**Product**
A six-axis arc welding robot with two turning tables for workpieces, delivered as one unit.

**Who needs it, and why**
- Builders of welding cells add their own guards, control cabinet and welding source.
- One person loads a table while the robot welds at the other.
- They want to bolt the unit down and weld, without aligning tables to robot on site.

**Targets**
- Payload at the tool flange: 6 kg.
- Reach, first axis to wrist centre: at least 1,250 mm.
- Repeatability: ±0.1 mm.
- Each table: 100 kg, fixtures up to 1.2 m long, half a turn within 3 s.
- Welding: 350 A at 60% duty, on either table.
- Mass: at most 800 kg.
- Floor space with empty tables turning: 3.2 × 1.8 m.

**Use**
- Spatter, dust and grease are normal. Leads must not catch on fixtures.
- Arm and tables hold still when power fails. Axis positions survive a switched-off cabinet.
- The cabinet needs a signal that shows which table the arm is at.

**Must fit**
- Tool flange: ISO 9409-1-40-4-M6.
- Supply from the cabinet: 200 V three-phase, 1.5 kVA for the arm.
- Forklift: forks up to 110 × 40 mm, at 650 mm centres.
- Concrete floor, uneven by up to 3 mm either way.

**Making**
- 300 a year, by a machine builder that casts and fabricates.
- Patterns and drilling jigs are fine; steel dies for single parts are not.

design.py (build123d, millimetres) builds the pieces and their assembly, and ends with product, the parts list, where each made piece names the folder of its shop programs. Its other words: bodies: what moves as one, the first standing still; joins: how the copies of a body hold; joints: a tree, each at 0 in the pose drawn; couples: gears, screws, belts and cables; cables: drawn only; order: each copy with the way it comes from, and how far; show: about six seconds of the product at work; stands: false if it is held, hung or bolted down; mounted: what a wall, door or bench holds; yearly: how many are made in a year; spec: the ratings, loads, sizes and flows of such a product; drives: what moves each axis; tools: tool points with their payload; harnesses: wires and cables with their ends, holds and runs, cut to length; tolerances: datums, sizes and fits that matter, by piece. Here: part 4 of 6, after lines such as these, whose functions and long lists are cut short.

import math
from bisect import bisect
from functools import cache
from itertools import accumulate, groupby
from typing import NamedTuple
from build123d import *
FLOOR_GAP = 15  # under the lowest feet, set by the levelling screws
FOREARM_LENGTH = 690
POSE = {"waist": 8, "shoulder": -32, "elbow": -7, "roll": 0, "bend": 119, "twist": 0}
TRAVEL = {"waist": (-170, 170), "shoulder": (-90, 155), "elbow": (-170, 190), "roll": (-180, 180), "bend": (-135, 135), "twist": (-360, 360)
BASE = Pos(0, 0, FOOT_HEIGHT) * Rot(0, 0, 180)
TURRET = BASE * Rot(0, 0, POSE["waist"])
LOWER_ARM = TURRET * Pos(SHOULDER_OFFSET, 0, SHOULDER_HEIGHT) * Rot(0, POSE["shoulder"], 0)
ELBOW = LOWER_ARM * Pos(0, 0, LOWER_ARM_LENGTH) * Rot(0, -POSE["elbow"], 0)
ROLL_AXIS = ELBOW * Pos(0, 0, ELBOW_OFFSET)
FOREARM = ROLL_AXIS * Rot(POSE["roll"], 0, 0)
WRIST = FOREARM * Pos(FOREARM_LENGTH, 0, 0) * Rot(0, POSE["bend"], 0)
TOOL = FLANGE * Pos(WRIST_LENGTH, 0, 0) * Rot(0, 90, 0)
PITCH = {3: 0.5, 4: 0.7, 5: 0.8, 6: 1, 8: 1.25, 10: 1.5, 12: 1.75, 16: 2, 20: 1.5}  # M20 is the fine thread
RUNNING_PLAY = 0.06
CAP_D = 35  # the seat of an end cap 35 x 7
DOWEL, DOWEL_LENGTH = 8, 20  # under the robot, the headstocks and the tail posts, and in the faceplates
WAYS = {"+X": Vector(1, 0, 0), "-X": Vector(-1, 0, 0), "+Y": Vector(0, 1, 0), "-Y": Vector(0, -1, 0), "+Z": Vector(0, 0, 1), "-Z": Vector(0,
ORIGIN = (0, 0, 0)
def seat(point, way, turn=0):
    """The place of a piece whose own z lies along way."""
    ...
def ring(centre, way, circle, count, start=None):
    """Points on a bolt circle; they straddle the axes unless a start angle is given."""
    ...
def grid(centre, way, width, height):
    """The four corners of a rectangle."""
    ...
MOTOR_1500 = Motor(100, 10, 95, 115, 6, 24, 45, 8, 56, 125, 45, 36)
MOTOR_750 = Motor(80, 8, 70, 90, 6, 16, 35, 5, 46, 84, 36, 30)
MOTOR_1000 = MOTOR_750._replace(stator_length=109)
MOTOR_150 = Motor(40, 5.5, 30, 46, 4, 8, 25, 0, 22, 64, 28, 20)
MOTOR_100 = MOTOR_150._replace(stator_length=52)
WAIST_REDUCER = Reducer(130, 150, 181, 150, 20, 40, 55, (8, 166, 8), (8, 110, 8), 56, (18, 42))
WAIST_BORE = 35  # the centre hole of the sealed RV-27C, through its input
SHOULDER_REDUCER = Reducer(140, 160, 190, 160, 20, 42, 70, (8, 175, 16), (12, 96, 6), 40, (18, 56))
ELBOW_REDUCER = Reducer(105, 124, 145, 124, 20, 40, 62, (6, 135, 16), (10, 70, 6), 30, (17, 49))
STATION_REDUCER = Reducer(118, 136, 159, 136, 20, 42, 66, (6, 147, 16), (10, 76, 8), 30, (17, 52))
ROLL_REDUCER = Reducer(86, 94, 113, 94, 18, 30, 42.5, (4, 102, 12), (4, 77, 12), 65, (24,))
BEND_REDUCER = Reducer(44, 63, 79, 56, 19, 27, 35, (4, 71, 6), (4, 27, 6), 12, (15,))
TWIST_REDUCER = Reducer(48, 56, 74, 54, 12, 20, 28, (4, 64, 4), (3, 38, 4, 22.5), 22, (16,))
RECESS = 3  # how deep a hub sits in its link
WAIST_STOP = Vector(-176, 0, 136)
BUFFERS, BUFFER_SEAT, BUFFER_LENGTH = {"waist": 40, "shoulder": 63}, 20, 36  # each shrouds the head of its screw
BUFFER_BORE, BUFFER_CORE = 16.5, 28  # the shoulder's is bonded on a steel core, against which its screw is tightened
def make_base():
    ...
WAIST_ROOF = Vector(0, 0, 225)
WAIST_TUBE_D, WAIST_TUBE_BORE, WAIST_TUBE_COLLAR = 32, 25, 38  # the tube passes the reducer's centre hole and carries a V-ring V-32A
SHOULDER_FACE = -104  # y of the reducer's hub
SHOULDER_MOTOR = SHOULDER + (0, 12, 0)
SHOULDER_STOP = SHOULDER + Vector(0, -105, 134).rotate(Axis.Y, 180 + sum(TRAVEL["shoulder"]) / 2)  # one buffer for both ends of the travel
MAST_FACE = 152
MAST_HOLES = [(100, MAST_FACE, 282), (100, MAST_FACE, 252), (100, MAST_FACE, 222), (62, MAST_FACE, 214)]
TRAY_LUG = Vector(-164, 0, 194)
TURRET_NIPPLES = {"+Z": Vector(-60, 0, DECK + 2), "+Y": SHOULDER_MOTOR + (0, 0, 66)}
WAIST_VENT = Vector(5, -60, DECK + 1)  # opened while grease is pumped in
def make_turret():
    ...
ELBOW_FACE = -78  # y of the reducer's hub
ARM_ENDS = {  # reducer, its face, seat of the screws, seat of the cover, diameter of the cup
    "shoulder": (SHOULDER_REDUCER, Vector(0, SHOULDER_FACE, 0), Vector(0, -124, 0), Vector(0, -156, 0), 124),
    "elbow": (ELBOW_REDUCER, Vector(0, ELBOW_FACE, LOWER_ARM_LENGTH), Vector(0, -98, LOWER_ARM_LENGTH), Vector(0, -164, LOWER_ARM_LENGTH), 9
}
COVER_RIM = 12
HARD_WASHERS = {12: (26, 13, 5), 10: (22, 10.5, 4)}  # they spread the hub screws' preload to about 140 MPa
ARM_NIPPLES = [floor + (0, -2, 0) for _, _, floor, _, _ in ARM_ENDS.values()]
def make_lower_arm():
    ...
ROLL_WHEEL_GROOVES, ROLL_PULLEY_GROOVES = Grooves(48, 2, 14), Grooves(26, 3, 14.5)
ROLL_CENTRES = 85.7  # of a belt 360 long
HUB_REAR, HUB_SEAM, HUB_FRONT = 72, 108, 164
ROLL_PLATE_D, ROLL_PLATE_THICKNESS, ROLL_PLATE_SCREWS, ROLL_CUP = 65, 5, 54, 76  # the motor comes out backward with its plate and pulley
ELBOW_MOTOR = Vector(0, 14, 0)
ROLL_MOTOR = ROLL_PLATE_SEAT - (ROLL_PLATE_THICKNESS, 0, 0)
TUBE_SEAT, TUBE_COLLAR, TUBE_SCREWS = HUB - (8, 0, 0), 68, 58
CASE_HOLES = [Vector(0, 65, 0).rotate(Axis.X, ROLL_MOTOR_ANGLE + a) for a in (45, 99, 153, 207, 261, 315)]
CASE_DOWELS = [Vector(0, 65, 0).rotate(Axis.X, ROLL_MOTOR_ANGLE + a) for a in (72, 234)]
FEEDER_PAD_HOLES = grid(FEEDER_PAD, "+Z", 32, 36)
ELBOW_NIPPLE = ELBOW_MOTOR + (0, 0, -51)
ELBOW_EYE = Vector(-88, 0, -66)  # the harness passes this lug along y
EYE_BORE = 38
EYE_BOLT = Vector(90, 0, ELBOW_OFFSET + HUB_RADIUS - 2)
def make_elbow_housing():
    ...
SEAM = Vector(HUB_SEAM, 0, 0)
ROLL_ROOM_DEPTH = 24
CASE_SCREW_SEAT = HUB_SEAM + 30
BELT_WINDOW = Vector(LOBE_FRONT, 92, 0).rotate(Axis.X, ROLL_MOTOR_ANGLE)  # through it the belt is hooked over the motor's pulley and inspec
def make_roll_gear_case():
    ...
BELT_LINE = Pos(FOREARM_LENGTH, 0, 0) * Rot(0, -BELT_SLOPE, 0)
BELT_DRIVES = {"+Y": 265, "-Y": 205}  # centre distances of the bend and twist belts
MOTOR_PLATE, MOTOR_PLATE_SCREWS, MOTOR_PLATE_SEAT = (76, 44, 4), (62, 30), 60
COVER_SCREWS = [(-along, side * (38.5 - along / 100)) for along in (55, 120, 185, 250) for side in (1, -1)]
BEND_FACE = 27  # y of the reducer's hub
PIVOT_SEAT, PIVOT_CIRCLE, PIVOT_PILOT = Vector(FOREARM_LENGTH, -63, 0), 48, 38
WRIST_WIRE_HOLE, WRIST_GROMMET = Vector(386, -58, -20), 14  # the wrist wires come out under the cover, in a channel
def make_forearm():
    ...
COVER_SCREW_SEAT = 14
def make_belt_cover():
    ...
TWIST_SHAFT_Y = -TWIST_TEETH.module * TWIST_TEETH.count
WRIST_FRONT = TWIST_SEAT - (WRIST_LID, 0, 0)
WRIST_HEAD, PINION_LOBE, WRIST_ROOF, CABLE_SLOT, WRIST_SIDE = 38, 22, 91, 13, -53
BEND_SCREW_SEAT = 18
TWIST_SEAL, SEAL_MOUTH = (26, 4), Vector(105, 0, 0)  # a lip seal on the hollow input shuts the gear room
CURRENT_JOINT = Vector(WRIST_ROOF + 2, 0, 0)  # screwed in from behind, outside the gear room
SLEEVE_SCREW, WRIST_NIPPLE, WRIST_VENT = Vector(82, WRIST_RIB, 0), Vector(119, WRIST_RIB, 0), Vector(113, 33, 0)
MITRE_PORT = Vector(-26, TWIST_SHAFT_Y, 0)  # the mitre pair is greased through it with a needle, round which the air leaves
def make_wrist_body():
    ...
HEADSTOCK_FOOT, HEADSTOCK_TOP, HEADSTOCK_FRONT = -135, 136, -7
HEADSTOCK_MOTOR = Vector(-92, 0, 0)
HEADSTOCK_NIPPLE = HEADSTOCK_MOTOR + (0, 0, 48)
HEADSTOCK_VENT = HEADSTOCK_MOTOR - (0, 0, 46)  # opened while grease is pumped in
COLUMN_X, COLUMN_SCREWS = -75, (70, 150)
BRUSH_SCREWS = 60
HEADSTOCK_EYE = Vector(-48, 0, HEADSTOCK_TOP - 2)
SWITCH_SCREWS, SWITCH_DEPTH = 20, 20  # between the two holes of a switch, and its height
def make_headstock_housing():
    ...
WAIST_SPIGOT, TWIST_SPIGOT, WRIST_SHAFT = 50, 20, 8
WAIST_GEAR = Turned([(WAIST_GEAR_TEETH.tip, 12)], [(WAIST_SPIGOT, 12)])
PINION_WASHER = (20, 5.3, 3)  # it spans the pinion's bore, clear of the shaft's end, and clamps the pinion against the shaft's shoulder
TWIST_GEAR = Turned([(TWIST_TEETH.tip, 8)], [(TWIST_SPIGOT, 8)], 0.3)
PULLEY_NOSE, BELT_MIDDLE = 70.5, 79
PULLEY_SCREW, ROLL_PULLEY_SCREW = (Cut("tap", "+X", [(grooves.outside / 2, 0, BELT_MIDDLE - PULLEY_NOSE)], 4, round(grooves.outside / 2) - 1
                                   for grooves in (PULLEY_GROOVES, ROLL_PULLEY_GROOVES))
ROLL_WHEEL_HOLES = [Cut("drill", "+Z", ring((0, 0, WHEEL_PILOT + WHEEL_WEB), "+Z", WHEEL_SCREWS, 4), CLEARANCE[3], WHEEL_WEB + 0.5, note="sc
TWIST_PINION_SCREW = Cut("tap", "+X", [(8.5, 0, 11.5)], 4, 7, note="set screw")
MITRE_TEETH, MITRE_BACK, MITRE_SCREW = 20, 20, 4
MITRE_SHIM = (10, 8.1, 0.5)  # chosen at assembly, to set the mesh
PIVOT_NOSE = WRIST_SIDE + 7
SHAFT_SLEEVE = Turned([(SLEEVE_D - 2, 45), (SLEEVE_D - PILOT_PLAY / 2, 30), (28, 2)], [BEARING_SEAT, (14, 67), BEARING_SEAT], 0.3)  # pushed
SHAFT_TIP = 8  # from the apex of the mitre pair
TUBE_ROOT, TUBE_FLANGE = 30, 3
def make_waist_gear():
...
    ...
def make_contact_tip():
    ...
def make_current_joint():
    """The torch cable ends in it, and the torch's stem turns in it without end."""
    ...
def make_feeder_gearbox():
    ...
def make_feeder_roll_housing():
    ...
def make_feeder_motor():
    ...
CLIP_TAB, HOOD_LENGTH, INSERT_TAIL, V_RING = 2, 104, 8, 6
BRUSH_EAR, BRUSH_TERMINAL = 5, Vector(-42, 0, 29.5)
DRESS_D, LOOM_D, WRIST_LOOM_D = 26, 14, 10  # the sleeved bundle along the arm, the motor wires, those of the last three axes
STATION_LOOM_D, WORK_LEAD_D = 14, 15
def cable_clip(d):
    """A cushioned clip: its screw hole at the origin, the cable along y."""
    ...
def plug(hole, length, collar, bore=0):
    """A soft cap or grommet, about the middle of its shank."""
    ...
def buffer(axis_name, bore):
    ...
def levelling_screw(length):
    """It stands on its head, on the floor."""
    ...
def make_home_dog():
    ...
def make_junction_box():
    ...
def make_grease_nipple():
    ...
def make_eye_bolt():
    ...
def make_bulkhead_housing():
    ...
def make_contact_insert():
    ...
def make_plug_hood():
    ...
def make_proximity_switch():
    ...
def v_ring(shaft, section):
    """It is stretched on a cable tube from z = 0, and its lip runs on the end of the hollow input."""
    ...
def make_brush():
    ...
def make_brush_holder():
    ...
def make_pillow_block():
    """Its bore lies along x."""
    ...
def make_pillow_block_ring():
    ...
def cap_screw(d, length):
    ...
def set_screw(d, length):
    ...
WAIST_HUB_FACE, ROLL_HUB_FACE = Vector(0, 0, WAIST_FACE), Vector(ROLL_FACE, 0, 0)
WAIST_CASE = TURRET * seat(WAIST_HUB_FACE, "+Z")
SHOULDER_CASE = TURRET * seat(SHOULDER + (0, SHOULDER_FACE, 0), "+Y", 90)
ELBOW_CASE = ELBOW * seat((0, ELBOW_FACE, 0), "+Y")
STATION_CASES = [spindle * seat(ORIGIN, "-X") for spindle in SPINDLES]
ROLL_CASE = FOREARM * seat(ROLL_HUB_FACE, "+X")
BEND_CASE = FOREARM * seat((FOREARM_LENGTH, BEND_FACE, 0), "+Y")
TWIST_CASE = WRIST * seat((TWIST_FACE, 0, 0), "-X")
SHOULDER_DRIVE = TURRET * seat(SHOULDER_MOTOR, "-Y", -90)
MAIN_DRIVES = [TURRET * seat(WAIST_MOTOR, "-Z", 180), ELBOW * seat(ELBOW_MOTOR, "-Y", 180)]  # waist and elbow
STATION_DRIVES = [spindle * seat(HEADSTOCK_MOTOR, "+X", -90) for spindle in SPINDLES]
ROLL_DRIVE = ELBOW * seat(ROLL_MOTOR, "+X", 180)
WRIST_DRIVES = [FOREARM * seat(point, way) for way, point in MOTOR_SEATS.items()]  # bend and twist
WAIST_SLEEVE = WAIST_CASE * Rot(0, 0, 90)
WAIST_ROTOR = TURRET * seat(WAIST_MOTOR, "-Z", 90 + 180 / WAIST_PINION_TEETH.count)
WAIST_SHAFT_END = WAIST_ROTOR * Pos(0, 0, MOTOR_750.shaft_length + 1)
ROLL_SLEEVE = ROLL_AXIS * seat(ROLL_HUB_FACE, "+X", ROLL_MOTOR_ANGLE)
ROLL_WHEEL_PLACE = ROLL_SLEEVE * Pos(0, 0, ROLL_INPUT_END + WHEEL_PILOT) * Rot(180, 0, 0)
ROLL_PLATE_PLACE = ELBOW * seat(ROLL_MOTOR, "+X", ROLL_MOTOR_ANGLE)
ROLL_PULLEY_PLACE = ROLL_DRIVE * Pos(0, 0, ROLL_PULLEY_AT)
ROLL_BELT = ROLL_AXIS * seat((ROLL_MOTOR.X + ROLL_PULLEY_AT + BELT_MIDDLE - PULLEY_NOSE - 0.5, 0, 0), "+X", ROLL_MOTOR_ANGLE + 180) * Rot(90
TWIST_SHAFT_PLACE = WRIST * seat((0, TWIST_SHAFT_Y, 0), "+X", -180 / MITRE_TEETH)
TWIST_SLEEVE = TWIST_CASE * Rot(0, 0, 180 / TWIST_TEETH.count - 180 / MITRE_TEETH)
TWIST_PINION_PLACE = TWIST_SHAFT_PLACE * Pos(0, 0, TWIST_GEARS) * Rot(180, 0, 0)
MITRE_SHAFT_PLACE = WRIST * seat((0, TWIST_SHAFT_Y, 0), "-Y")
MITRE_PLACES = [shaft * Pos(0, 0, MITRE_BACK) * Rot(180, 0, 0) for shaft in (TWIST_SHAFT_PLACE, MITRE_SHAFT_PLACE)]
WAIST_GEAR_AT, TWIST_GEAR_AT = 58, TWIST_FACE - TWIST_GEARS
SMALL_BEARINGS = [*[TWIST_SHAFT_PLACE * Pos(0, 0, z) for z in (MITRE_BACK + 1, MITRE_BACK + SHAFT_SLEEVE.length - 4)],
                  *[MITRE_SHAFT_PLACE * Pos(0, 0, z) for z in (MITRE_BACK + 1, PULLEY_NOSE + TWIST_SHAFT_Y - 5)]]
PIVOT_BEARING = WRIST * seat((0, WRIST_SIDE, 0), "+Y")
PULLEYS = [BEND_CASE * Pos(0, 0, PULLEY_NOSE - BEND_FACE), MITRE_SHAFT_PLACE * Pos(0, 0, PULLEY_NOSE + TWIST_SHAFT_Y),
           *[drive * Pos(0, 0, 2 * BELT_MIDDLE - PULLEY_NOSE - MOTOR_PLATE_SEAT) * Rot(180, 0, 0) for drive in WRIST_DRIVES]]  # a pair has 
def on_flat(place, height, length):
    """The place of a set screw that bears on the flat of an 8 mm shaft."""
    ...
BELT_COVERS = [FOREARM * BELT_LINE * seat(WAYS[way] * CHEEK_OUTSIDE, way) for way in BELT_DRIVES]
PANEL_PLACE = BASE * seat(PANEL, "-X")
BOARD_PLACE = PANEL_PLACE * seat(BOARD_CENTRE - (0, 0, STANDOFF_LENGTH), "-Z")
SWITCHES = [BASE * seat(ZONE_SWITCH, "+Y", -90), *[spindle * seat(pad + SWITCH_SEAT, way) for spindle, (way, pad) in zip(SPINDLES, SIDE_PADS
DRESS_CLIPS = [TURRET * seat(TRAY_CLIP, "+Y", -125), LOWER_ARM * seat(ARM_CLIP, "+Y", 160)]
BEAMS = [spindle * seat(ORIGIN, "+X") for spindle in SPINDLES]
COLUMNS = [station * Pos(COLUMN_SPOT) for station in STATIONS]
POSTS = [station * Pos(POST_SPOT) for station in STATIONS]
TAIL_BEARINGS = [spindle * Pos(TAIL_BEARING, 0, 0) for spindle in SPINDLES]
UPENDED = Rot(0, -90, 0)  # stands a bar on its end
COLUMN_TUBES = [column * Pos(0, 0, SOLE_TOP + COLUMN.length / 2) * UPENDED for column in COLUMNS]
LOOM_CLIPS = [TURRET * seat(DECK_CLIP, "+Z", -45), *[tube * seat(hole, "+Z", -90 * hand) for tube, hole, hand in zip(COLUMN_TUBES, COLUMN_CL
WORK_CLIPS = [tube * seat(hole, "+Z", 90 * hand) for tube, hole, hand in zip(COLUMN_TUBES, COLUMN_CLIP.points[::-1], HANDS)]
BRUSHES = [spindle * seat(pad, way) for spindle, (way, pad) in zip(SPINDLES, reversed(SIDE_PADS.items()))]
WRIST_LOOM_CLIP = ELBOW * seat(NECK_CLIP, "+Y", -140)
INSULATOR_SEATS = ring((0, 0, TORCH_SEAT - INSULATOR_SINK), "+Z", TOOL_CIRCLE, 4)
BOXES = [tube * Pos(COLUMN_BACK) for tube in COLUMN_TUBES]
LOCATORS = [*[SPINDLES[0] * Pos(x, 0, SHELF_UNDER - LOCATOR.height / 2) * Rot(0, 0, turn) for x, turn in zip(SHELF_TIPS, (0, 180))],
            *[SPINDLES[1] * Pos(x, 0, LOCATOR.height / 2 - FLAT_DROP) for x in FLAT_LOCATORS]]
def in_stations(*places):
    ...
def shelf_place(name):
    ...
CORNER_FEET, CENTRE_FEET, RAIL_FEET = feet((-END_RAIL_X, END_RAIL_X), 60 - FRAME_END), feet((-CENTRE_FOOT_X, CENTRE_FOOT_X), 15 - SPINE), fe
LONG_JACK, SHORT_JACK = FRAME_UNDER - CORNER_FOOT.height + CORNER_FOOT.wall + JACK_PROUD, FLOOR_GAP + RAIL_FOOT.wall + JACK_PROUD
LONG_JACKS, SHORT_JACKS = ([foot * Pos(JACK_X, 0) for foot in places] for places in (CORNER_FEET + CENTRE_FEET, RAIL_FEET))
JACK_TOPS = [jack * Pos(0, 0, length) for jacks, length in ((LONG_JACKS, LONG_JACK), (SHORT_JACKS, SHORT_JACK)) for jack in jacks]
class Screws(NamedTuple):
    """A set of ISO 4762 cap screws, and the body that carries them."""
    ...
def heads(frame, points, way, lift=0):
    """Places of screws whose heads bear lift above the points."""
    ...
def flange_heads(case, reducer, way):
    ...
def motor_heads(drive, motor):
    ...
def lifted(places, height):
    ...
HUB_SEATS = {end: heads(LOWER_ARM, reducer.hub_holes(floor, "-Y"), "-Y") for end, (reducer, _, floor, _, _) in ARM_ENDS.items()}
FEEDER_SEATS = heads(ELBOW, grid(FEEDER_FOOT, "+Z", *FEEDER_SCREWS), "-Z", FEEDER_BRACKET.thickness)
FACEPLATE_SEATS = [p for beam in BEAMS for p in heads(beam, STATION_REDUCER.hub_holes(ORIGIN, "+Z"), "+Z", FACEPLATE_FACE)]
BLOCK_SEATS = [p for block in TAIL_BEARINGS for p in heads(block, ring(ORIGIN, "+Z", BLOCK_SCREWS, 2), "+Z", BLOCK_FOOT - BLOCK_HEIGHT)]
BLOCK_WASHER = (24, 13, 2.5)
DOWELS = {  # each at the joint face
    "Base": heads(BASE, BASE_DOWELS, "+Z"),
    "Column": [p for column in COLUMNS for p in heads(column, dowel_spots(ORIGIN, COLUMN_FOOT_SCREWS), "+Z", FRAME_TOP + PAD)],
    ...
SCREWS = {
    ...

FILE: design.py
    "Switch screw": Screws(4, 25, "frame", [p for switch in SWITCHES for p in heads(switch, ring(ORIGIN, "+Z", SWITCH_SCREWS, 2, 0), "+Z", SWITCH_DEPTH)]),
    "Waist case screw": Screws(8, 35, "turret", flange_heads(WAIST_CASE, WAIST_REDUCER, "-Z")),
    "Waist motor screw": Screws(6, 16, "turret", motor_heads(MAIN_DRIVES[0], MOTOR_750)),
    "Pinion screw": Screws(5, 14, "waist rotor", [WAIST_SHAFT_END * Pos(0, 0, PINION_WASHER[2])]),
    "Shoulder case screw": Screws(8, 35, "turret", flange_heads(SHOULDER_CASE, SHOULDER_REDUCER, "-Z")),
    "Shoulder motor screw": Screws(6, 22, "turret", motor_heads(SHOULDER_DRIVE, MOTOR_1500)),
    "Shoulder buffer screw": Screws(16, 50, "turret", heads(TURRET, [SHOULDER_STOP], "-Y", BUFFER_SEAT)),
    "Mast screw": Screws(8, 25, "turret", heads(TURRET, MAST_HOLES, "+Y", MAST_PLATE.thickness)),
    "Tray screw": Screws(8, 16, "turret", heads(TURRET, [TRAY_LUG], "+Z", TRAY_THICKNESS)),
    "Tray clip screw": Screws(6, 8, "turret", [DRESS_CLIPS[0] * Pos(0, 0, CLIP_TAB)]),
    "Deck clip screw": Screws(6, 8, "turret", [LOOM_CLIPS[0] * Pos(0, 0, CLIP_TAB)]),
    "Neck clip screw": Screws(6, 8, "elbow", [WRIST_LOOM_CLIP * Pos(0, 0, CLIP_TAB)]),
    "Column clip screw": Screws(6, 8, "frame", [clip * Pos(0, 0, CLIP_TAB) for clip in (LOOM_CLIPS[1], WORK_CLIPS[0], LOOM_CLIPS[2], WORK_CLIPS[1])]),
    "Brush screw": Screws(6, 12, "frame", [p for brush in BRUSHES for p in heads(brush, ring(ORIGIN, "+Z", BRUSH_SCREWS, 2), "+Z", BRUSH_EAR)]),
    "Waist vent plug": Screws(6, 8, "turret", heads(TURRET, [WAIST_VENT], "+Z")),

    "Wrist vent plug": Screws(6, 8, "wrist", heads(WRIST, [WRIST_VENT], "+Y")),
    "Mitre room plug": Screws(6, 8, "wrist", heads(WRIST, [MITRE_PORT], "-X")),
    "Headstock vent plug": Screws(6, 8, "frame", [spindle * seat(HEADSTOCK_VENT, "-X") for spindle in SPINDLES]),
    "Roll plate screw": Screws(4, 12, "elbow", heads(ELBOW, ring(ROLL_MOTOR, "+X", ROLL_PLATE_SCREWS, 4, 0), "-X")),
    "Roll pulley screw": Screws(3, 12, "roll input", heads(ROLL_WHEEL_PLACE, ROLL_WHEEL_HOLES[0].points, "+Z")),
    "Cable tube screw": Screws(4, 10, "elbow", heads(ELBOW, ring(TUBE_SEAT, "+X", TUBE_SCREWS, 3, 90), "+X", TUBE_FLANGE)),
    "Shoulder hub screw": Screws(12, 45, "lower arm", lifted(HUB_SEATS["shoulder"], HARD_WASHERS[12][2])),
    "Elbow hub screw": Screws(10, 40, "lower arm", lifted(HUB_SEATS["elbow"], HARD_WASHERS[10][2])),
    "Hub cover screw": Screws(4, 8, "lower arm", heads(LOWER_ARM, [p for *_, lid, cup in ARM_ENDS.values() for p in ring(lid, "-Y", cup + COVER_RIM, 4)], "-Y", 2)),
    "Arm clip screw": Screws(6, 10, "lower arm", [DRESS_CLIPS[1] * Pos(0, 0, CLIP_TAB)]),
    "Elbow case screw": Screws(6, 30, "elbow", flange_heads(ELBOW_CASE, ELBOW_REDUCER, "-Z")),
    "Elbow motor screw": Screws(6, 22, "elbow", motor_heads(MAIN_DRIVES[1], MOTOR_750)),
    "Roll motor screw": Screws(4, 10, "elbow", motor_heads(ROLL_DRIVE, MOTOR_150)),
    "Roll hub screw": Screws(4, 16, "elbow", heads(ROLL_AXIS, ROLL_REDUCER.hub_holes(SEAM + (ROLL_ROOM_DEPTH, 0, 0), "+X"), "-X")),
    "Gear case screw": Screws(5, 40, "elbow", heads(ROLL_AXIS, CASE_HOLES, "+X", CASE_SCREW_SEAT)),
    "Bracket screw": Screws(6, 16, "elbow", heads(ELBOW, FEEDER_PAD_HOLES, "+Z", FEEDER_BRACKET.thickness)),
    "Feeder screw": Screws(6, 25, "elbow", lifted(FEEDER_SEATS, BUSH_COLLAR + WASHER[2])),
    "Roll case screw": Screws(4, 20, "forearm", flange_heads(ROLL_CASE, ROLL_REDUCER, "-Z")),
    "Bend case screw": Screws(4, 16, "forearm", flange_heads(BEND_CASE, BEND_REDUCER, "+Z")),
    "Pivot screw": Screws(4, 10, "forearm", heads(FOREARM, ring(PIVOT_SEAT, "-Y", PIVOT_CIRCLE, 4), "-Y", 5)),
    "Wrist motor screw": Screws(4, 10, "forearm", [p for drive in WRIST_DRIVES for p in motor_heads(drive, MOTOR_100)]),
    "Motor plate screw": Screws(4, 10, "forearm", [p for drive in WRIST_DRIVES for p in heads(drive, grid(ORIGIN, "+Z", *MOTOR_PLATE_SCREWS), "+Z", MOTOR_PLATE[2])]),
    "Belt cover screw": Screws(4, 20, "forearm", [cover * Pos(u, v, COVER_SCREW_SEAT) for cover in BELT_COVERS for u, v in COVER_SCREWS]),
    "Bend hub screw": Screws(4, 16, "wrist", heads(WRIST, BEND_REDUCER.hub_holes((0, BEND_SCREW_SEAT, 0), "+Y"), "-Y")),
    "Twist case screw": Screws(4, 16, "wrist", flange_heads(TWIST_CASE, TWIST_REDUCER, "-Z")),
    "Tool flange screw": Screws(3, 10, "flange", heads(TOOL, TWIST_REDUCER.hub_holes((0, 0, -FLANGE_SCREW_SINK), "-Z"), "+Z")),
    "Insulator screw": Screws(6, 12, "flange", heads(TOOL, INSULATOR_SEATS, "+Z", WASHER[2])),
    "Torch screw": Screws(4, 14, "flange", heads(TOOL, ring(ORIGIN, "+Z", TORCH_CIRCLE, 4, 0), "+Z", TORCH_SEAT + 3)),
    "Column screw": Screws(10, 30, "frame", [p for column in COLUMNS for p in heads(column, grid(ORIGIN, "+Z", *COLUMN_FOOT_SCREWS), "+Z", SOLE_TOP)]),
    "Post screw": Screws(10, 30, "frame", [p for post in POSTS for p in heads(post, grid(ORIGIN, "+Z", *POST_FOOT_SCREWS), "+Z", SOLE_TOP)]),
    "Headstock foot screw": Screws(10, 30, "frame", [p for spindle in SPINDLES for p in heads(spindle, grid((COLUMN_X, 0, HEADSTOCK_FOOT), "+Z", *COLUMN_SCREWS), "-Z", PAD)]),
    "Headstock case screw": Screws(6, 30, "frame", [p for case in STATION_CASES for p in flange_heads(case, STATION_REDUCER, "-Z")]),
    "Headstock motor screw": Screws(6, 16, "frame", [p for drive in STATION_DRIVES for p in motor_heads(drive, MOTOR_1000)]),
    "Pillow block screw": Screws(12, 45, "frame", lifted(BLOCK_SEATS, BUSH_COLLAR + BLOCK_WASHER[2])),
    "Junction box screw": Screws(4, 8, "frame", [p for box in BOXES for p in heads(box, ring(ORIGIN, "+Z", BOX_SCREWS, 2, 0), "+Z", 3)]),
    "Faceplate screw": Screws(10, 45, "beams", lifted(FACEPLATE_SEATS, BUSH_COLLAR + HARD_WASHERS[10][2])),
    "Track screw": Screws(5, 10, "beams", [p for beam in BEAMS for p in heads(beam, TRACK_SCREWS, "-Z", BRUSH_TRACK.thickness - FACEPLATE_BACK)]),
    "Fixture screw": Screws(8, 16, "near beam", [p for name, cuts in SHELF_HOLES.items() for cut in cuts for p in heads(SPINDLES[0] * shelf_place(name), cut.points, cut.way)]),
    "Rest screw": Screws(8, 16, "beams", [place * Pos(LOCATOR_HOLE.points[0]) for place in LOCATORS]),
    "Beam screw": Screws(10, 35, "beams", [p for beam in BEAMS for p in heads(beam, BEAM_SCREWS, "+Z", BEAM_FROM)]),
}


def at_each(places, piece):
    return [place * piece for place in places]


def screws(name):
    return at_each(SCREWS[name].places, cap_screw(*SCREWS[name][:2]))


def in_cases(cases, heights):
    return [case * Pos(0, 0, z) for case in cases for z in heights]


if __name__ == "__main__":
    near, far = SPINDLES
    tube_z, deck_x = FRAME_TOP - LONG_TUBE.height / 2, DECK_LENGTHS[0] / 2 + DECK_LENGTHS[1] / 2
    drop_ends = [near * Pos(DROP_ENDS[0], 0, 0), near * Pos(DROP_ENDS[1], 0, 0) * Rot(0, 0, 180)]
    drop_half = DROP_TUBE.width / 2
    foot_z, dowel = FRAME_UNDER - FORK_POCKET.height / 2, bush(DOWEL, 0, DOWEL_LENGTH)
    assembly = Compound(children=[
        # common base and pedestal
        *at_each(in_stations(Pos(0, LONG_TUBE.width / 2 - SPINE, tube_z)), make_long_tube()),  # Long tube
        *at_each(in_stations(Pos(-END_RAIL_X, 0, tube_z) * Rot(0, 0, 90)), make_end_rail()),  # End rail
        *at_each(in_stations(Pos(TAIL_RAIL_X, -(FRAME_END + SPINE) / 2, FRAME_TOP - TAIL_RAIL.height / 2) * Rot(0, 0, 90)), make_tail_rail()),  # Tail rail
        *at_each(in_stations(Pos(FRAME_INSIDE - TIE_TUBE.length / 2, TIE_TUBE.width / 2 + 8 - FRAME_END, tube_z)), make_tie_tube()),  # Tie tube
        *at_each([Pos(x, CELL_CENTRE[1], tube_z) * Rot(0, 0, 90) for x in (-CROSS_TUBE_X, CROSS_TUBE_X)], make_cross_tube()),  # Cross tube
        *at_each(in_stations(Pos(FORK_POCKET_X, 0, foot_z) * Rot(0, 0, 90)), make_fork_pocket()),  # Fork pocket
        *at_each(lifted(CORNER_FEET, foot_z), make_corner_foot()),  # Corner foot
        *at_each(lifted(CENTRE_FEET, foot_z), make_centre_foot()),  # Centre foot
        *at_each(lifted(RAIL_FEET, FLOOR_GAP + RAIL_FOOT.height / 2), make_rail_foot()),  # Rail foot
        *at_each(LONG_JACKS, levelling_screw(LONG_JACK)),  # Long levelling screw
        *at_each(SHORT_JACKS, levelling_screw(SHORT_JACK)),  # Short levelling screw
        *at_each(lifted(JACK_TOPS, -JACK_PROUD), nut(*JACK_NUT)),  # Lock nut
        *at_each(LONG_JACKS, bush(10, 0, LONG_JACK + ANCHOR_PROUD)),  # Long anchor
        *at_each(SHORT_JACKS, bush(10, 0, SHORT_JACK + ANCHOR_PROUD)),  # Short anchor
        *at_each(JACK_TOPS, bush(*ANCHOR_WASHER)),  # Anchor washer
        *at_each(lifted(JACK_TOPS, ANCHOR_WASHER[2]), nut(*ANCHOR_NUT)),  # Anchor nut
        *at_each(lifted(DOWELS["Base"], -DOWEL_LENGTH / 2), dowel),  # Base dowel
        *at_each(in_stations(*[Pos(x, PAD_Y, FRAME_TOP) for x in (-END_RAIL_X, END_RAIL_X)]), make_rail_pad()),  # Rail pad
        *at_each(in_stations(Pos(TAIL_PAD_X, PAD_Y, FRAME_TOP)), make_tail_pad()),  # Tail pad
        STATIONS[0] * Pos(0, 0, FRAME_TOP) * make_deck_plate(),  # Deck plate-1
        *at_each(in_stations(Pos(deck_x, 0, FRAME_TOP)), make_tread_plate()),  # Tread plate
        *at_each(in_stations(Pos(deck_x + sum(DECK_LENGTHS[1:]) / 2, 0, FRAME_TOP)), make_end_deck()),  # End deck
        Pos(0, CELL_CENTRE[1], PEDESTAL_BOTTOM - SOLE) * make_pedestal_sole(),  # Pedestal sole-1
        *at_each([Rot(0, 0, a) * seat((0, PEDESTAL_WALL - PEDESTAL_HALF, PEDESTAL_BOTTOM), "-Y") for a in (0, 180)], make_pedestal_side()),  # Pedestal side
        *at_each([Rot(0, 0, a) * Pos(PEDESTAL_HALF + PEDESTAL_FLARE / 2 - PEDESTAL_WALL, 0, PEDESTAL_BOTTOM + PEDESTAL_HEIGHT / 2) * Rot(0, 90 - PEDESTAL_LEAN, 0)
                  * Pos(0, 0, -PEDESTAL_WALL / 2) for a in (0, 180)], make_pedestal_end()),  # Pedestal end
        Pos(0, 0, PEDESTAL_TOP) * make_pedestal_plate(),  # Pedestal plate-1
        BASE * seat((ZONE_SWITCH.X, ZONE_SWITCH.Y, 0), "-Y") * make_switch_post(),  # Switch post-1
        # links and covers
        BASE * make_base(),  # Base-1
        TURRET * make_turret(),  # Turret-1
        LOWER_ARM * make_lower_arm(),  # Lower arm-1
        ELBOW * make_elbow_housing(),  # Elbow housing-1
        ROLL_AXIS * make_roll_gear_case(),  # Roll gear case-1
        FOREARM * make_forearm(),  # Forearm-1
        WRIST * make_wrist_body(),  # Wrist body-1
        TOOL * Pos(0, 0, -TOOL_FLANGE.length) * make_tool_flange(),  # Tool flange-1
        LOWER_ARM * seat(ARM_ENDS["shoulder"][3], "-Y") * make_shoulder_cover(),  # Shoulder cover-1
        LOWER_ARM * seat(ARM_ENDS["elbow"][3], "-Y") * make_elbow_cover(),  # Elbow cover-1
        *at_each(BELT_COVERS, make_belt_cover()),  # Belt cover
        # motors
        SHOULDER_DRIVE * motor_stator(MOTOR_1500),  # Shoulder motor stator-1
        SHOULDER_DRIVE * motor_rotor(MOTOR_1500),  # Shoulder motor rotor-1
        SHOULDER_DRIVE * motor_brake(MOTOR_1500),  # Shoulder motor brake-1
        SHOULDER_DRIVE * motor_encoder(MOTOR_1500),  # Shoulder motor encoder-1
        *at_each(MAIN_DRIVES, motor_stator(MOTOR_750)),  # Main motor stator
        *at_each([WAIST_ROTOR, MAIN_DRIVES[1] * Rot(0, 0, 180)], motor_rotor(MOTOR_750)),  # Main motor rotor
        *at_each(MAIN_DRIVES, motor_brake(MOTOR_750)),  # Main motor brake
        *at_each(MAIN_DRIVES, motor_encoder(MOTOR_750)),  # Main motor encoder
        *at_each(STATION_DRIVES, motor_stator(MOTOR_1000)),  # Station motor stator
        *at_each([drive * Rot(0, 0, 90) for drive in STATION_DRIVES], motor_rotor(MOTOR_1000)),  # Station motor rotor
        *at_each(STATION_DRIVES, motor_brake(MOTOR_1000)),  # Station motor brake
        *at_each(STATION_DRIVES, motor_encoder(MOTOR_1000)),  # Station motor encoder
        ROLL_DRIVE * motor_stator(MOTOR_150),  # Roll motor stator-1
        ROLL_DRIVE * motor_rotor(MOTOR_150),  # Roll motor rotor-1
        ROLL_DRIVE * motor_brake(MOTOR_150),  # Roll motor brake-1
        ROLL_DRIVE * motor_encoder(MOTOR_150),  # Roll motor encoder-1
        *at_each(WRIST_DRIVES, motor_stator(MOTOR_100)),  # Wrist motor stator
        *at_each(WRIST_DRIVES, motor_rotor(MOTOR_100)),  # Wrist motor rotor
        *at_each(WRIST_DRIVES, motor_brake(MOTOR_100)),  # Wrist motor brake
        *at_each(WRIST_DRIVES, motor_encoder(MOTOR_100)),  # Wrist motor encoder
        # waist
        WAIST_CASE * reducer_case(WAIST_REDUCER),  # Waist reducer case-1
        BASE * seat(WAIST_HUB_FACE, "+Z") * reducer_hub(WAIST_REDUCER, WAIST_REDUCER.shaft + RUNNING_PLAY),  # Waist reducer hub-1
        WAIST_SLEEVE * hollow_input(WAIST_REDUCER, WAIST_BORE, WAIST_GEAR, WAIST_GEAR_AT),  # Waist reducer input-1
        *at_each(in_cases([WAIST_CASE], WAIST_REDUCER.bearings), reducer_bearing(WAIST_REDUCER)),  # Waist reducer bearing
        WAIST_CASE * Pos(0, 0, seal_height(WAIST_REDUCER)) * reducer_seal(WAIST_REDUCER),  # Waist O-ring-1
        WAIST_SLEEVE * Pos(0, 0, WAIST_GEAR_AT) * make_waist_gear(),  # Waist gear-1
        WAIST_SHAFT_END * Rot(180, 0, 0) * make_waist_pinion(),  # Waist pinion-1
        WAIST_SHAFT_END * bush(*PINION_WASHER),  # Pinion washer-1
        TURRET * Pos(WAIST_ROOF - (0, 0, 95)) * make_waist_cable_tube(),  # Waist cable tube-1
        TURRET * seat(WAIST_ROOF - (0, 0, 3), "-Z") * v_ring(WAIST_TUBE_D, 4),  # Waist V-ring-1
        # shoulder
        SHOULDER_CASE * reducer_case(SHOULDER_REDUCER),  # Shoulder reducer case-1
        LOWER_ARM * seat(ARM_ENDS["shoulder"][1], "+Y") * reducer_hub(SHOULDER_REDUCER, 8),  # Shoulder reducer hub-1
        SHOULDER_CASE * socket_input(SHOULDER_REDUCER, MOTOR_1500, SHOULDER_MOTOR.Y - SHOULDER_FACE),  # Shoulder reducer input-1
        *at_each(in_cases([SHOULDER_CASE], SHOULDER_REDUCER.bearings), reducer_bearing(SHOULDER_REDUCER)),  # Shoulder reducer bearing
        SHOULDER_CASE * Pos(0, 0, seal_height(SHOULDER_REDUCER)) * reducer_seal(SHOULDER_REDUCER),  # Shoulder O-ring-1
        *at_each(HUB_SEATS["shoulder"], bush(*HARD_WASHERS[12])),  # Shoulder hub washer
        # elbow
        ELBOW_CASE * reducer_case(ELBOW_REDUCER),  # Elbow reducer case-1
        LOWER_ARM * seat(ARM_ENDS["elbow"][1], "+Y") * reducer_hub(ELBOW_REDUCER, 8),  # Elbow reducer hub-1
        ELBOW_CASE * socket_input(ELBOW_REDUCER, MOTOR_750, ELBOW_MOTOR.Y - ELBOW_FACE),  # Elbow reducer input-1
        *at_each(in_cases([ELBOW_CASE], ELBOW_REDUCER.bearings), reducer_bearing(ELBOW_REDUCER)),  # Elbow reducer bearing
        ELBOW_CASE * Pos(0, 0, seal_height(ELBOW_REDUCER)) * reducer_seal(ELBOW_REDUCER),  # Elbow O-ring-1
        *at_each(HUB_SEATS["elbow"], bush(*HARD_WASHERS[10])),  # Elbow hub washer
        # headstocks
        *at_each(STATION_CASES, reducer_case(STATION_REDUCER)),  # Station reducer case
        *at_each(STATION_CASES, reducer_hub(STATION_REDUCER, 8)),  # Station reducer hub
        *at_each(STATION_CASES, socket_input(STATION_REDUCER, MOTOR_1000, -HEADSTOCK_MOTOR.X)),  # Station reducer input
        *at_each(in_cases(STATION_CASES, STATION_REDUCER.bearings), reducer_bearing(STATION_REDUCER)),  # Station reducer bearing
        *at_each(in_cases(STATION_CASES, [seal_height(STATION_REDUCER)]), reducer_seal(STATION_REDUCER)),  # Station O-ring
        # roll
        ROLL_CASE * reducer_case(ROLL_REDUCER),  # Roll reducer case-1
        ROLL_AXIS * seat(ROLL_HUB_FACE, "+X") * reducer_hub(ROLL_REDUCER, ROLL_REDUCER.shaft + RUNNING_PLAY),  # Roll reducer hub-1
        ROLL_SLEEVE * make_roll_wave_generator(),  # Roll reducer input-1
        *at_each(in_cases([ROLL_CASE], ROLL_REDUCER.bearings), reducer_bearing(ROLL_REDUCER)),  # Roll reducer bearing
        ROLL_CASE * Pos(0, 0, seal_height(ROLL_REDUCER)) * reducer_seal(ROLL_REDUCER),  # Roll O-ring-1
        ROLL_WHEEL_PLACE * make_roll_input_pulley(),  # Roll input pulley-1
        ROLL_PULLEY_PLACE * make_roll_motor_pulley(),  # Roll motor pulley-1
        ROLL_BELT * toothed_belt(ROLL_CENTRES, ROLL_WHEEL_GROOVES, ROLL_PULLEY_GROOVES),  # Roll belt-1
        ROLL_PLATE_PLACE * make_roll_motor_plate(),  # Roll motor plate-1
        ELBOW * seat(TUBE_SEAT - (TUBE_ROOT, 0, 0), "+X") * make_roll_cable_tube(),  # Roll cable tube-1
        *at_each(heads(ROLL_AXIS, CASE_DOWELS, "+X", HUB_SEAM - 7), bush(5, 0, 14)),  # Case dowel
        # bend and twist
        BEND_CASE * reducer_case(BEND_REDUCER, sealed=False),  # Bend reducer case-1
        WRIST * seat((0, BEND_FACE, 0), "+Y") * reducer_hub(BEND_REDUCER),  # Bend reducer hub-1
        BEND_CASE * make_bend_wave_generator(),  # Bend reducer input-1
        *at_each(in_cases([BEND_CASE], BEND_REDUCER.bearings), reducer_bearing(BEND_REDUCER)),  # Bend reducer bearing
        TWIST_CASE * reducer_case(TWIST_REDUCER, sealed=False),  # Twist reducer case-1
        TOOL * seat(TOOL_HUB, "-Z") * reducer_hub(TWIST_REDUCER, TWIST_REDUCER.shaft + RUNNING_PLAY),  # Twist reducer hub-1
        TWIST_SLEEVE * hollow_input(TWIST_REDUCER, 14, TWIST_GEAR, TWIST_GEAR_AT, 4.5),  # Twist reducer input-1
        WRIST * seat(SEAL_MOUTH - (TWIST_SEAL[1], 0, 0), "+X") * make_twist_seal(),  # Twist lip seal-1
        *at_each(in_cases([TWIST_CASE], TWIST_REDUCER.bearings), reducer_bearing(TWIST_REDUCER)),  # Twist reducer bearing
        TWIST_SLEEVE * Pos(0, 0, TWIST_GEAR_AT) * make_twist_gear(),  # Twist gear-1
        TWIST_PINION_PLACE * make_twist_pinion(),  # Twist pinion-1
        TWIST_SHAFT_PLACE * Pos(0, 0, SHAFT_TIP) * make_twist_shaft(),  # Twist shaft-1
        MITRE_SHAFT_PLACE * Pos(0, 0, SHAFT_TIP) * make_mitre_shaft(),  # Mitre shaft-1
        *at_each(MITRE_PLACES, make_mitre_gear()),  # Mitre gear
        *at_each(lifted(MITRE_PLACES, -1), bush(*MITRE_SHIM)),  # Mitre shim
        WRIST * seat((SLEEVE_SCREW.X, TWIST_SHAFT_Y - SHAFT_SLEEVE.outside[1][0] / 2 - 10, 0), "-Y") * set_screw(6, 10),  # Sleeve set screw-1
        TWIST_SHAFT_PLACE * Pos(0, 0, MITRE_BACK + 1) * make_shaft_sleeve(),  # Shaft sleeve-1
        FOREARM * seat((FOREARM_LENGTH, PIVOT_NOSE, 0), "-Y") * make_pivot_sleeve(),  # Pivot sleeve-1
        *at_each(SMALL_BEARINGS, bush(10.6, WRIST_SHAFT, 5)),  # Shaft bearing inner ring
        *at_each(SMALL_BEARINGS, outer_ring(16, 10.6, 5)),  # Shaft bearing outer ring
        PIVOT_BEARING * bush(28.8, 25, 7),  # Pivot bearing inner ring-1
        PIVOT_BEARING * outer_ring(37, 28.8, 7),  # Pivot bearing outer ring-1
        *at_each([WRIST * seat((0, -CABLE_SLOT, 0), "-Y"), *in_cases(BEAMS, [FACEPLATE_FACE - 8]), *heads(ROLL_AXIS, [BELT_WINDOW], "+X", -8)], bush(CAP_D + 0.3, 0, 7)),  # Sealing cap
        WRIST * seat(WRIST_FRONT, "+X") * make_wrist_lid(),  # Wrist lid-1

        *at_each(PULLEYS, make_pulley()),  # Pulley
        *at_each([on_flat(place, PULLEY_SCREW.points[0][2], 8) for place in (*PULLEYS, ROLL_PULLEY_PLACE)], set_screw(4, 8)),  # Pulley set screw
        *at_each([on_flat(TWIST_PINION_PLACE, TWIST_PINION_SCREW.points[0][2], 4),
                  *[on_flat(place, MITRE_SCREW, 4) for place in MITRE_PLACES]], set_screw(4, 4)),  # Gear set screw
        FOREARM * BELT_LINE * Pos(0, BELT_MIDDLE, 0) * toothed_belt(BELT_DRIVES["+Y"]),  # Bend belt-1
        FOREARM * BELT_LINE * Pos(0, -BELT_MIDDLE, 0) * toothed_belt(BELT_DRIVES["-Y"]),  # Twist belt-1
        *at_each(WRIST_DRIVES, make_motor_plate()),  # Motor plate
        # welding gear
        TOOL * Pos(0, 0, -RECESS) * make_insulator(),  # Insulator-1
        *at_each(heads(TOOL, INSULATOR_SEATS, "+Z"), bush(*WASHER)),  # Insulator washer
        TOOL * Pos(TOOL_CIRCLE / 2, 0, -6) * bush(TOOL_PIN, 0, 12),  # Tool pin-1
        TOOL * make_shock_mount(),  # Shock mount-1
        TOOL * Pos(-TOOL_CIRCLE / 2, 0, TORCH_SEAT - 6) * bush(TORCH_PIN, 0, 10),  # Torch pin-1
        TOOL * make_torch_stem(),  # Torch stem-1
        TOOL * make_stem_sleeve(),  # Stem sleeve-1
        TOOL * Pos(0, 0, STEM_END) * bush(STEM_D + 2, LINER_D + 2, BODY_SEAT - BODY_FLANGE - STEM_END),  # Torch braid-1
        TOOL * make_torch_body(),  # Torch body-1
        TOOL * make_torch_neck(),  # Torch neck-1
        TOOL * NOZZLE * make_gas_nozzle(),  # Gas nozzle-1
        TOOL * NOZZLE * make_contact_tip(),  # Contact tip-1
        WRIST * seat(CURRENT_JOINT, "+X") * make_current_joint(),  # Current joint-1
        ELBOW * seat((0, 0, FEEDER_FOOT.Z), "-Z") * make_feeder_bracket(),  # Feeder bracket-1
        ELBOW * Pos(FEEDER_FOOT) * make_feeder_insulator(),  # Feeder insulator-1
        *at_each(FEEDER_SEATS, flanged_bush(6, 8, 8, 14)),  # Feeder bush
        *at_each(lifted(FEEDER_SEATS, BUSH_COLLAR), bush(*WASHER)),  # Feeder washer
        ELBOW * make_feeder_gearbox(),  # Feeder gearbox-1
        ELBOW * make_feeder_roll_housing(),  # Feeder roll housing-1
        ELBOW * make_feeder_motor(),  # Feeder motor-1
        TURRET * Pos(0, 0, TRAY_LUG.Z) * make_cable_tray(),  # Cable tray-1
        TURRET * seat((0, MAST_FACE + MAST_PLATE.thickness, 0), "-Y") * make_mast_plate(),  # Mast plate-1
        TURRET * seat(MAST_FOOT, "+Z", MAST_TURN) * make_mast(),  # Mast-1
        # fittings
        PANEL_PLACE * make_connector_plate(),  # Connector plate-1
        *at_each(heads(PANEL_PLACE, SOCKETS.values(), "+Z"), make_bulkhead_housing()),  # Bulkhead housing
        *at_each(heads(PANEL_PLACE, SOCKETS.values(), "+Z"), make_contact_insert()),  # Contact insert
        *at_each(heads(PANEL_PLACE, SOCKETS.values(), "+Z"), make_plug_hood()),  # Plug hood
        BOARD_PLACE * make_battery_board(),  # Battery board-1
        *at_each(heads(PANEL_PLACE, grid(BOARD_CENTRE, "+Z", *BOARD_SCREWS), "-Z"), bush(4.2, 3, STANDOFF_LENGTH)),  # Standoff
        *at_each(SWITCHES, make_proximity_switch()),  # Proximity switch
        BASE * Pos(WAIST_STOP) * buffer("waist", BUFFER_BORE),  # Waist buffer-1
        TURRET * seat(SHOULDER_STOP, "-Y") * buffer("shoulder", BUFFER_CORE),  # Shoulder buffer-1
        TURRET * seat(SHOULDER_STOP, "-Y") * bush(BUFFER_CORE, BUFFER_BORE, BUFFER_SEAT),  # Shoulder buffer core-1
        *at_each(DRESS_CLIPS, cable_clip(DRESS_D)),  # Dress clip
        LOOM_CLIPS[0] * cable_clip(LOOM_D),  # Loom clip-1
        *at_each(LOOM_CLIPS[1:], cable_clip(STATION_LOOM_D)),  # Column clip
        FOREARM * seat(WRIST_WIRE_HOLE + (0, 4.5, 0), "-Y") * plug(WRIST_GROMMET, 9, 18, 8.5),  # Forearm grommet-1
        WRIST_LOOM_CLIP * cable_clip(WRIST_LOOM_D),  # Neck clip-1
        ELBOW * seat(ELBOW_EYE, "+Y") * plug(EYE_BORE, 20, 46, DRESS_D),  # Grommet-1
        STATIONS[0] * Pos(SWITCH_HOLE) * plug(SWITCH_HOLE_D, DECK_SHEET, 24, 5),  # Deck grommet-1
        TURRET * Pos(MAST_TOP - (0, 0, 6)) * plug(MAST_D - 2 * MAST_WALL, 12, MAST_D),  # Mast cap-1
        *at_each([*[TURRET * seat(point, way) for way, point in TURRET_NIPPLES.items()], ELBOW * seat(ELBOW_NIPPLE, "+Y"),
                  WRIST * seat(WRIST_NIPPLE, "-Y"), *heads(LOWER_ARM, ARM_NIPPLES, "-Y"), *[spindle * seat(HEADSTOCK_NIPPLE, "-X") for spindle in SPINDLES]], make_grease_nipple()),  # Grease nipple
        *at_each([ELBOW * Pos(EYE_BOLT), *[spindle * Pos(HEADSTOCK_EYE) for spindle in SPINDLES]], make_eye_bolt()),  # Eye bolt
        # positioners
        *at_each([column * Pos(0, 0, SOLE_TOP - SOLE) for column in COLUMNS], make_column_foot()),  # Column foot
        *at_each(COLUMN_TUBES, make_column()),  # Column
        *at_each([column * Pos(0, 0, SOLE_TOP + COLUMN.length) for column in COLUMNS], make_column_cap()),  # Column cap
        *at_each(SPINDLES, make_headstock_housing()),  # Headstock housing
        *at_each(lifted(DOWELS["Column"], -DOWEL_LENGTH / 2), dowel),  # Column dowel
        *at_each(lifted(DOWELS["Post"], -DOWEL_LENGTH / 2), dowel),  # Post dowel
        *at_each(lifted(DOWELS["Headstock"], -DOWEL_LENGTH / 2), dowel),  # Headstock dowel
        *at_each(lifted(DOWELS["Beam"], -DOWEL_LENGTH / 2), dowel),  # Beam dowel
        *at_each(BOXES, make_junction_box()),  # Junction box
        *at_each(lifted(BEAMS, -RECESS), make_hub_insulator()),  # Hub insulator
        *at_each(lifted(BEAMS, FACEPLATE_BACK), make_faceplate()),  # Faceplate
        *at_each(FACEPLATE_SEATS, flanged_bush(10, 13, 16, 22)),  # Faceplate bush
        *at_each(lifted(FACEPLATE_SEATS, BUSH_COLLAR), bush(*HARD_WASHERS[10])),  # Faceplate washer
        *at_each(lifted(BEAMS, FACEPLATE_BACK - BRUSH_TRACK.thickness), make_brush_track()),  # Brush track
        *at_each([beam * seat(dog + (0, 0, FACEPLATE_BACK), "-Z") for beam, dog in zip(BEAMS, HOME_DOGS)], make_home_dog()),  # Home dog
        *at_each(BRUSHES, make_brush_holder()),  # Brush holder
        *at_each(BRUSHES, make_brush()),  # Brush
        *at_each(WORK_CLIPS, cable_clip(WORK_LEAD_D)),  # Work lead clip
        *at_each([post * Pos(0, 0, SOLE_TOP - SOLE) for post in POSTS], make_post_foot()),  # Post foot
        *at_each([block * Pos(-30, 0, SOLE_TOP - SPINDLE.Z) * Rot(0, 0, 180) * UPENDED for block in TAIL_BEARINGS], make_tail_post()),  # Tail post
        *at_each([block * Pos(0, 0, POST_TOP - POST_CAP.height / 2) * Rot(0, 0, 90) for block in TAIL_BEARINGS], make_post_cap()),  # Post cap
        *at_each(lifted(TAIL_BEARINGS, POST_TOP), make_block_shim()),  # Block shim
        *at_each(lifted(TAIL_BEARINGS, POST_TOP + BLOCK_SHIM.thickness), make_block_insulator()),  # Block insulator
        *at_each(BLOCK_SEATS, flanged_bush(12, 15, 17, 30)),  # Block bush
        *at_each(lifted(BLOCK_SEATS, BUSH_COLLAR), bush(*BLOCK_WASHER)),  # Block washer
        *at_each(TAIL_BEARINGS, make_pillow_block()),  # Pillow block
        *at_each(TAIL_BEARINGS, make_pillow_block_ring()),  # Pillow block ring
        *at_each([block * Pos(28, 0, TAIL_SHAFT_D / 2 + 8) for block in TAIL_BEARINGS], set_screw(8, 8)),  # Ring set screw
        *at_each([beam * Pos(0, 0, FACEPLATE_FACE) for beam in BEAMS], make_head_plate()),  # Head plate
        *at_each([beam * Pos(0, 0, BEAM_TO) for beam in BEAMS], make_tail_plate()),  # Tail plate
        *at_each([beam * Pos(0, 0, BEAM_TO) for beam in BEAMS], make_tail_shaft()),  # Tail shaft
        near * Pos(sum(DROP_ENDS) / 2, 0, -DROP - drop_half) * make_drop_tube(),  # Drop tube-1
        *at_each([end * Pos(drop_half, 0, (SHELF_UNDER - DROP) / 2) * UPENDED for end in drop_ends], make_drop_upright()),  # Drop upright
        near * shelf_place("head") * make_head_shelf(),  # Head shelf-1
        near * shelf_place("tail") * make_tail_shelf(),  # Tail shelf-1
        *at_each([end * seat((DROP_TUBE.width, SHELF_GUSSET.thickness / 2, SHELF_UNDER), "-Y") for end in drop_ends], make_shelf_gusset()),  # Shelf gusset
        *at_each([end * seat((-END_GUSSET.thickness, 0, SHELF_UNDER), "+X") for end in drop_ends], make_end_gusset()),  # End gusset
        *at_each([end * seat((26, y, -DROP - 50), "-Y") for end in drop_ends for y in (-drop_half, drop_half + CORNER_GUSSET.thickness)], make_corner_gusset()),  # Corner gusset
        far * Pos(sum(FLAT_ENDS) / 2, 0, -FLAT_DROP - FLAT_TUBE.height / 2) * make_flat_tube(),  # Flat tube-1
        *at_each([far * Pos(x + side * FLAT_UPRIGHT.height / 2, 0, (SHELF_UNDER - FLAT_DROP) / 2) * UPENDED for x, side in zip(FLAT_ENDS, (1, -1))], make_flat_upright()),  # Flat upright
        far * shelf_place("short head") * make_short_head_shelf(),  # Short head shelf-1
        far * shelf_place("short tail") * make_short_tail_shelf(),  # Short tail shelf-1
        *at_each(LOCATORS, make_locator()),  # Locator
        # screws
        *screws("Foot bolt"),  # Foot bolt
        *screws("Waist hub screw"),  # Waist hub screw
        *screws("Waist buffer screw"),  # Waist buffer screw
        *screws("Connector plate screw"),  # Connector plate screw
        *screws("Bulkhead screw"),  # Bulkhead screw
        *screws("Earth stud"),  # Earth stud
        *screws("Board screw"),  # Board screw
        *screws("Switch screw"),  # Switch screw
        *screws("Waist case screw"),  # Waist case screw
        *screws("Waist motor screw"),  # Waist motor screw
        *screws("Pinion screw"),  # Pinion screw
        *screws("Shoulder case screw"),  # Shoulder case screw
        *screws("Shoulder motor screw"),  # Shoulder motor screw
        *screws("Shoulder buffer screw"),  # Shoulder buffer screw
        *screws("Mast screw"),  # Mast screw
        *screws("Tray screw"),  # Tray screw
        *screws("Tray clip screw"),  # Tray clip screw
        *screws("Deck clip screw"),  # Deck clip screw
        *screws("Neck clip screw"),  # Neck clip screw
        *screws("Column clip screw"),  # Column clip screw
        *screws("Brush screw"),  # Brush screw
        *screws("Waist vent plug"),  # Waist vent plug
        *screws("Wrist vent plug"),  # Wrist vent plug
        *screws("Mitre room plug"),  # Mitre room plug
        *screws("Headstock vent plug"),  # Headstock vent plug
        *screws("Roll plate screw"),  # Roll plate screw
        *screws("Roll pulley screw"),  # Roll pulley screw
        *screws("Cable tube screw"),  # Cable tube screw
        *screws("Shoulder hub screw"),  # Shoulder hub screw
        *screws("Elbow hub screw"),  # Elbow hub screw
        *screws("Hub cover screw"),  # Hub cover screw
        *screws("Arm clip screw"),  # Arm clip screw
        *screws("Elbow case screw"),  # Elbow case screw
        *screws("Elbow motor screw"),  # Elbow motor screw
        *screws("Roll motor screw"),  # Roll motor screw
        *screws("Roll hub screw"),  # Roll hub screw
        *screws("Gear case screw"),  # Gear case screw
        *screws("Bracket screw"),  # Bracket screw
        *screws("Feeder screw"),  # Feeder screw
        *screws("Roll case screw"),  # Roll case screw
        *screws("Bend case screw"),  # Bend case screw
        *screws("Pivot screw"),  # Pivot screw
        *screws("Wrist motor screw"),  # Wrist motor screw
        *screws("Motor plate screw"),  # Motor plate screw
        *screws("Belt cover screw"),  # Belt cover screw
        *screws("Bend hub screw"),  # Bend hub screw
        *screws("Twist case screw"),  # Twist case screw
        *screws("Tool flange screw"),  # Tool flange screw
        *screws("Insulator screw"),  # Insulator screw
        *screws("Torch screw"),  # Torch screw
        *screws("Column screw"),  # Column screw
        *screws("Post screw"),  # Post screw
        *screws("Headstock foot screw"),  # Headstock foot screw
        *screws("Headstock case screw"),  # Headstock case screw
        *screws("Headstock motor screw"),  # Headstock motor screw
        *screws("Pillow block screw"),  # Pillow block screw
        *screws("Faceplate screw"),  # Faceplate screw
        *screws("Beam screw"),  # Beam screw
        *screws("Junction box screw"),  # Junction box screw
        *screws("Track screw"),  # Track screw
        *screws("Fixture screw"),  # Fixture screw
        *screws("Rest screw"),  # Rest screw
    ])

# ---------------------------------------------------------------- product

ROBOT_GREY, FRAME_GREY, STATION_GREY, STEEL_GREY = "#8c9092 paint", "#34373b paint", "#6c777d paint", "#85847e paint"


def many(name, count, first=1):
    return [f"{name}-{k}" for k in range(first, first + count)]


def ones(*names):
    return [f"{name}-1" for name in names]


def spot(frame, *point):
    """A point of a frame, in the product's coordinates."""
    return [round(v, 3) for v in (frame * Pos(*point)).position]


def aim(frame, way):
    return [round(v, 6) for v in (frame * Pos(WAYS[way] if isinstance(way, str) else way)).position - frame.position]


def made(material, finish, *names):
    return {name: {"folder": name.lower().replace(" ", "_"), "material": material, "finish": finish} for name in names}


def thread(d, start, way, depth, male=False):
    return {"male": male, "d": d, "pitch": PITCH[d], "from": list(Vector(start)), "to": list(Vector(start) + WAYS[way] * depth)}


def bought(name, finish, grams, material="steel", **more):
    return {"bought": name, "finish": finish, "material": material, "grams": grams, **more}


def motor_pieces(name, sold_as, grams, **rotor):
    finishes = {"stator": "#1c1d1f paint", "rotor": "steel", "brake": "#1c1d1f paint", "encoder": "#2a2c2f plastic"}
    return {f"{name} motor {part}": bought(sold_as, finish, g, **(rotor if part == "rotor" else {})) for (part, finish), g in zip(finishes.items(), grams)}


def reducer_pieces(name, reducer, sold_as, grams, **tapped):
    tapped["hub"] = [thread(reducer.hub_screws[0], p, "+Z", hub_thread_depth(reducer)) for p in reducer.hub_holes(ORIGIN, "+Z")]
    finishes = {"case": "blackened steel", "hub": "steel", "input": "steel", "bearing": "steel"}
    return {f"{name} reducer {part}": bought(sold_as, finish, g, **({"threads": tapped[part]} if part in tapped else {})) for (part, finish), g in zip(finishes.items(), grams)}


def motor_case(name, k=1):
    return [f"{name} motor {part}-{k}" for part in ("stator", "brake", "encoder")]


def motor_unit(name, k=1):
    return [*motor_case(name, k), f"{name} motor rotor-{k}"]


def reducer_shell(name, k=1):
    """The case, and the bearings that stand in it."""
    count = 2 if name in ("Waist", "Shoulder", "Elbow", "Station") else 1
    return [f"{name} reducer case-{k}", *many(f"{name} reducer bearing", count, count * (k - 1) + 1)]


def reducer_unit(name, k=1):
    return [*reducer_shell(name, k), f"{name} reducer hub-{k}", f"{name} reducer input-{k}"]


def screw_names(name, share=(1, 1)):
    """The copies of a set, or of the k-th of n equal shares of it."""
    count = len(SCREWS[name].places) // share[1]
    return many(name, count, (share[0] - 1) * count + 1)


def screws_on(body):
    return [copy for name, kind in SCREWS.items() if kind.body == body for copy in screw_names(name)]


def put(copies, frame=None, way=None, travel=60):
    step = {"put": [copies] if isinstance(copies, str) else copies}
    return {**step, "from": aim(frame, way), "travel": travel} if way else step


def drive_in(name, share=(1, 1), beyond=5):
    kind = SCREWS[name]
    return put(screw_names(name, share), kind.places[(share[0] - 1) * len(kind.places) // share[1]], "+Z", kind.length + beyond)


def one_by_one(name):
    count = len(SCREWS[name].places)
    return [drive_in(name, (k + 1, count), 35) for k in range(count)]


def aside(name, steps, frame, way, travel):
    """Builds a group on the bench, then fits it."""
    return [{"group": name, "steps": steps}, put(f"@{name}", frame, way, travel)]


def sealed_reducer(name, k=1):
    return [put(reducer_unit(name, k)), {"put": [f"{name} O-ring-{k}"], "in_place": "opened"}]


def hinge(name, on, moves, frame, way, travel=None, drawn=0):
    joint = {"name": name, "type": "hinge", "on": on, "moves": moves, "at": spot(frame, ORIGIN), "axis": aim(frame, way)}
    return {**joint, "range": [end - drawn for end in travel]} if travel else joint


def axis(name, on, moves, frame, way):
    return hinge(name, on, moves, frame, way, TRAVEL[name], POSE[name])


def spinner(name, on, frame, way="+Z"):
    return hinge(name, on, name, frame, way)


def geared(follows, drive, ratio, name, k=1):
    return {"follows": follows, "drive": drive, "ratio": ratio, "between": [f"{name} reducer input-{k}", f"{name} reducer {'case' if name == 'Roll' else 'hub'}-{k}"], "unit": True}


def driven(joint, motor, k, rated, peak, speed):
    return {"joint": joint, "by": [f"{motor} motor stator-{k}", f"{motor} motor rotor-{k}"], "rated": rated, "peak": peak, "speed": speed, "brake": True}


def go_to(*angles, stations=(0, 0), **timing):
    return {"move": dict(zip((*POSE, "near station", "far station"), (*angles, *stations))), **timing}
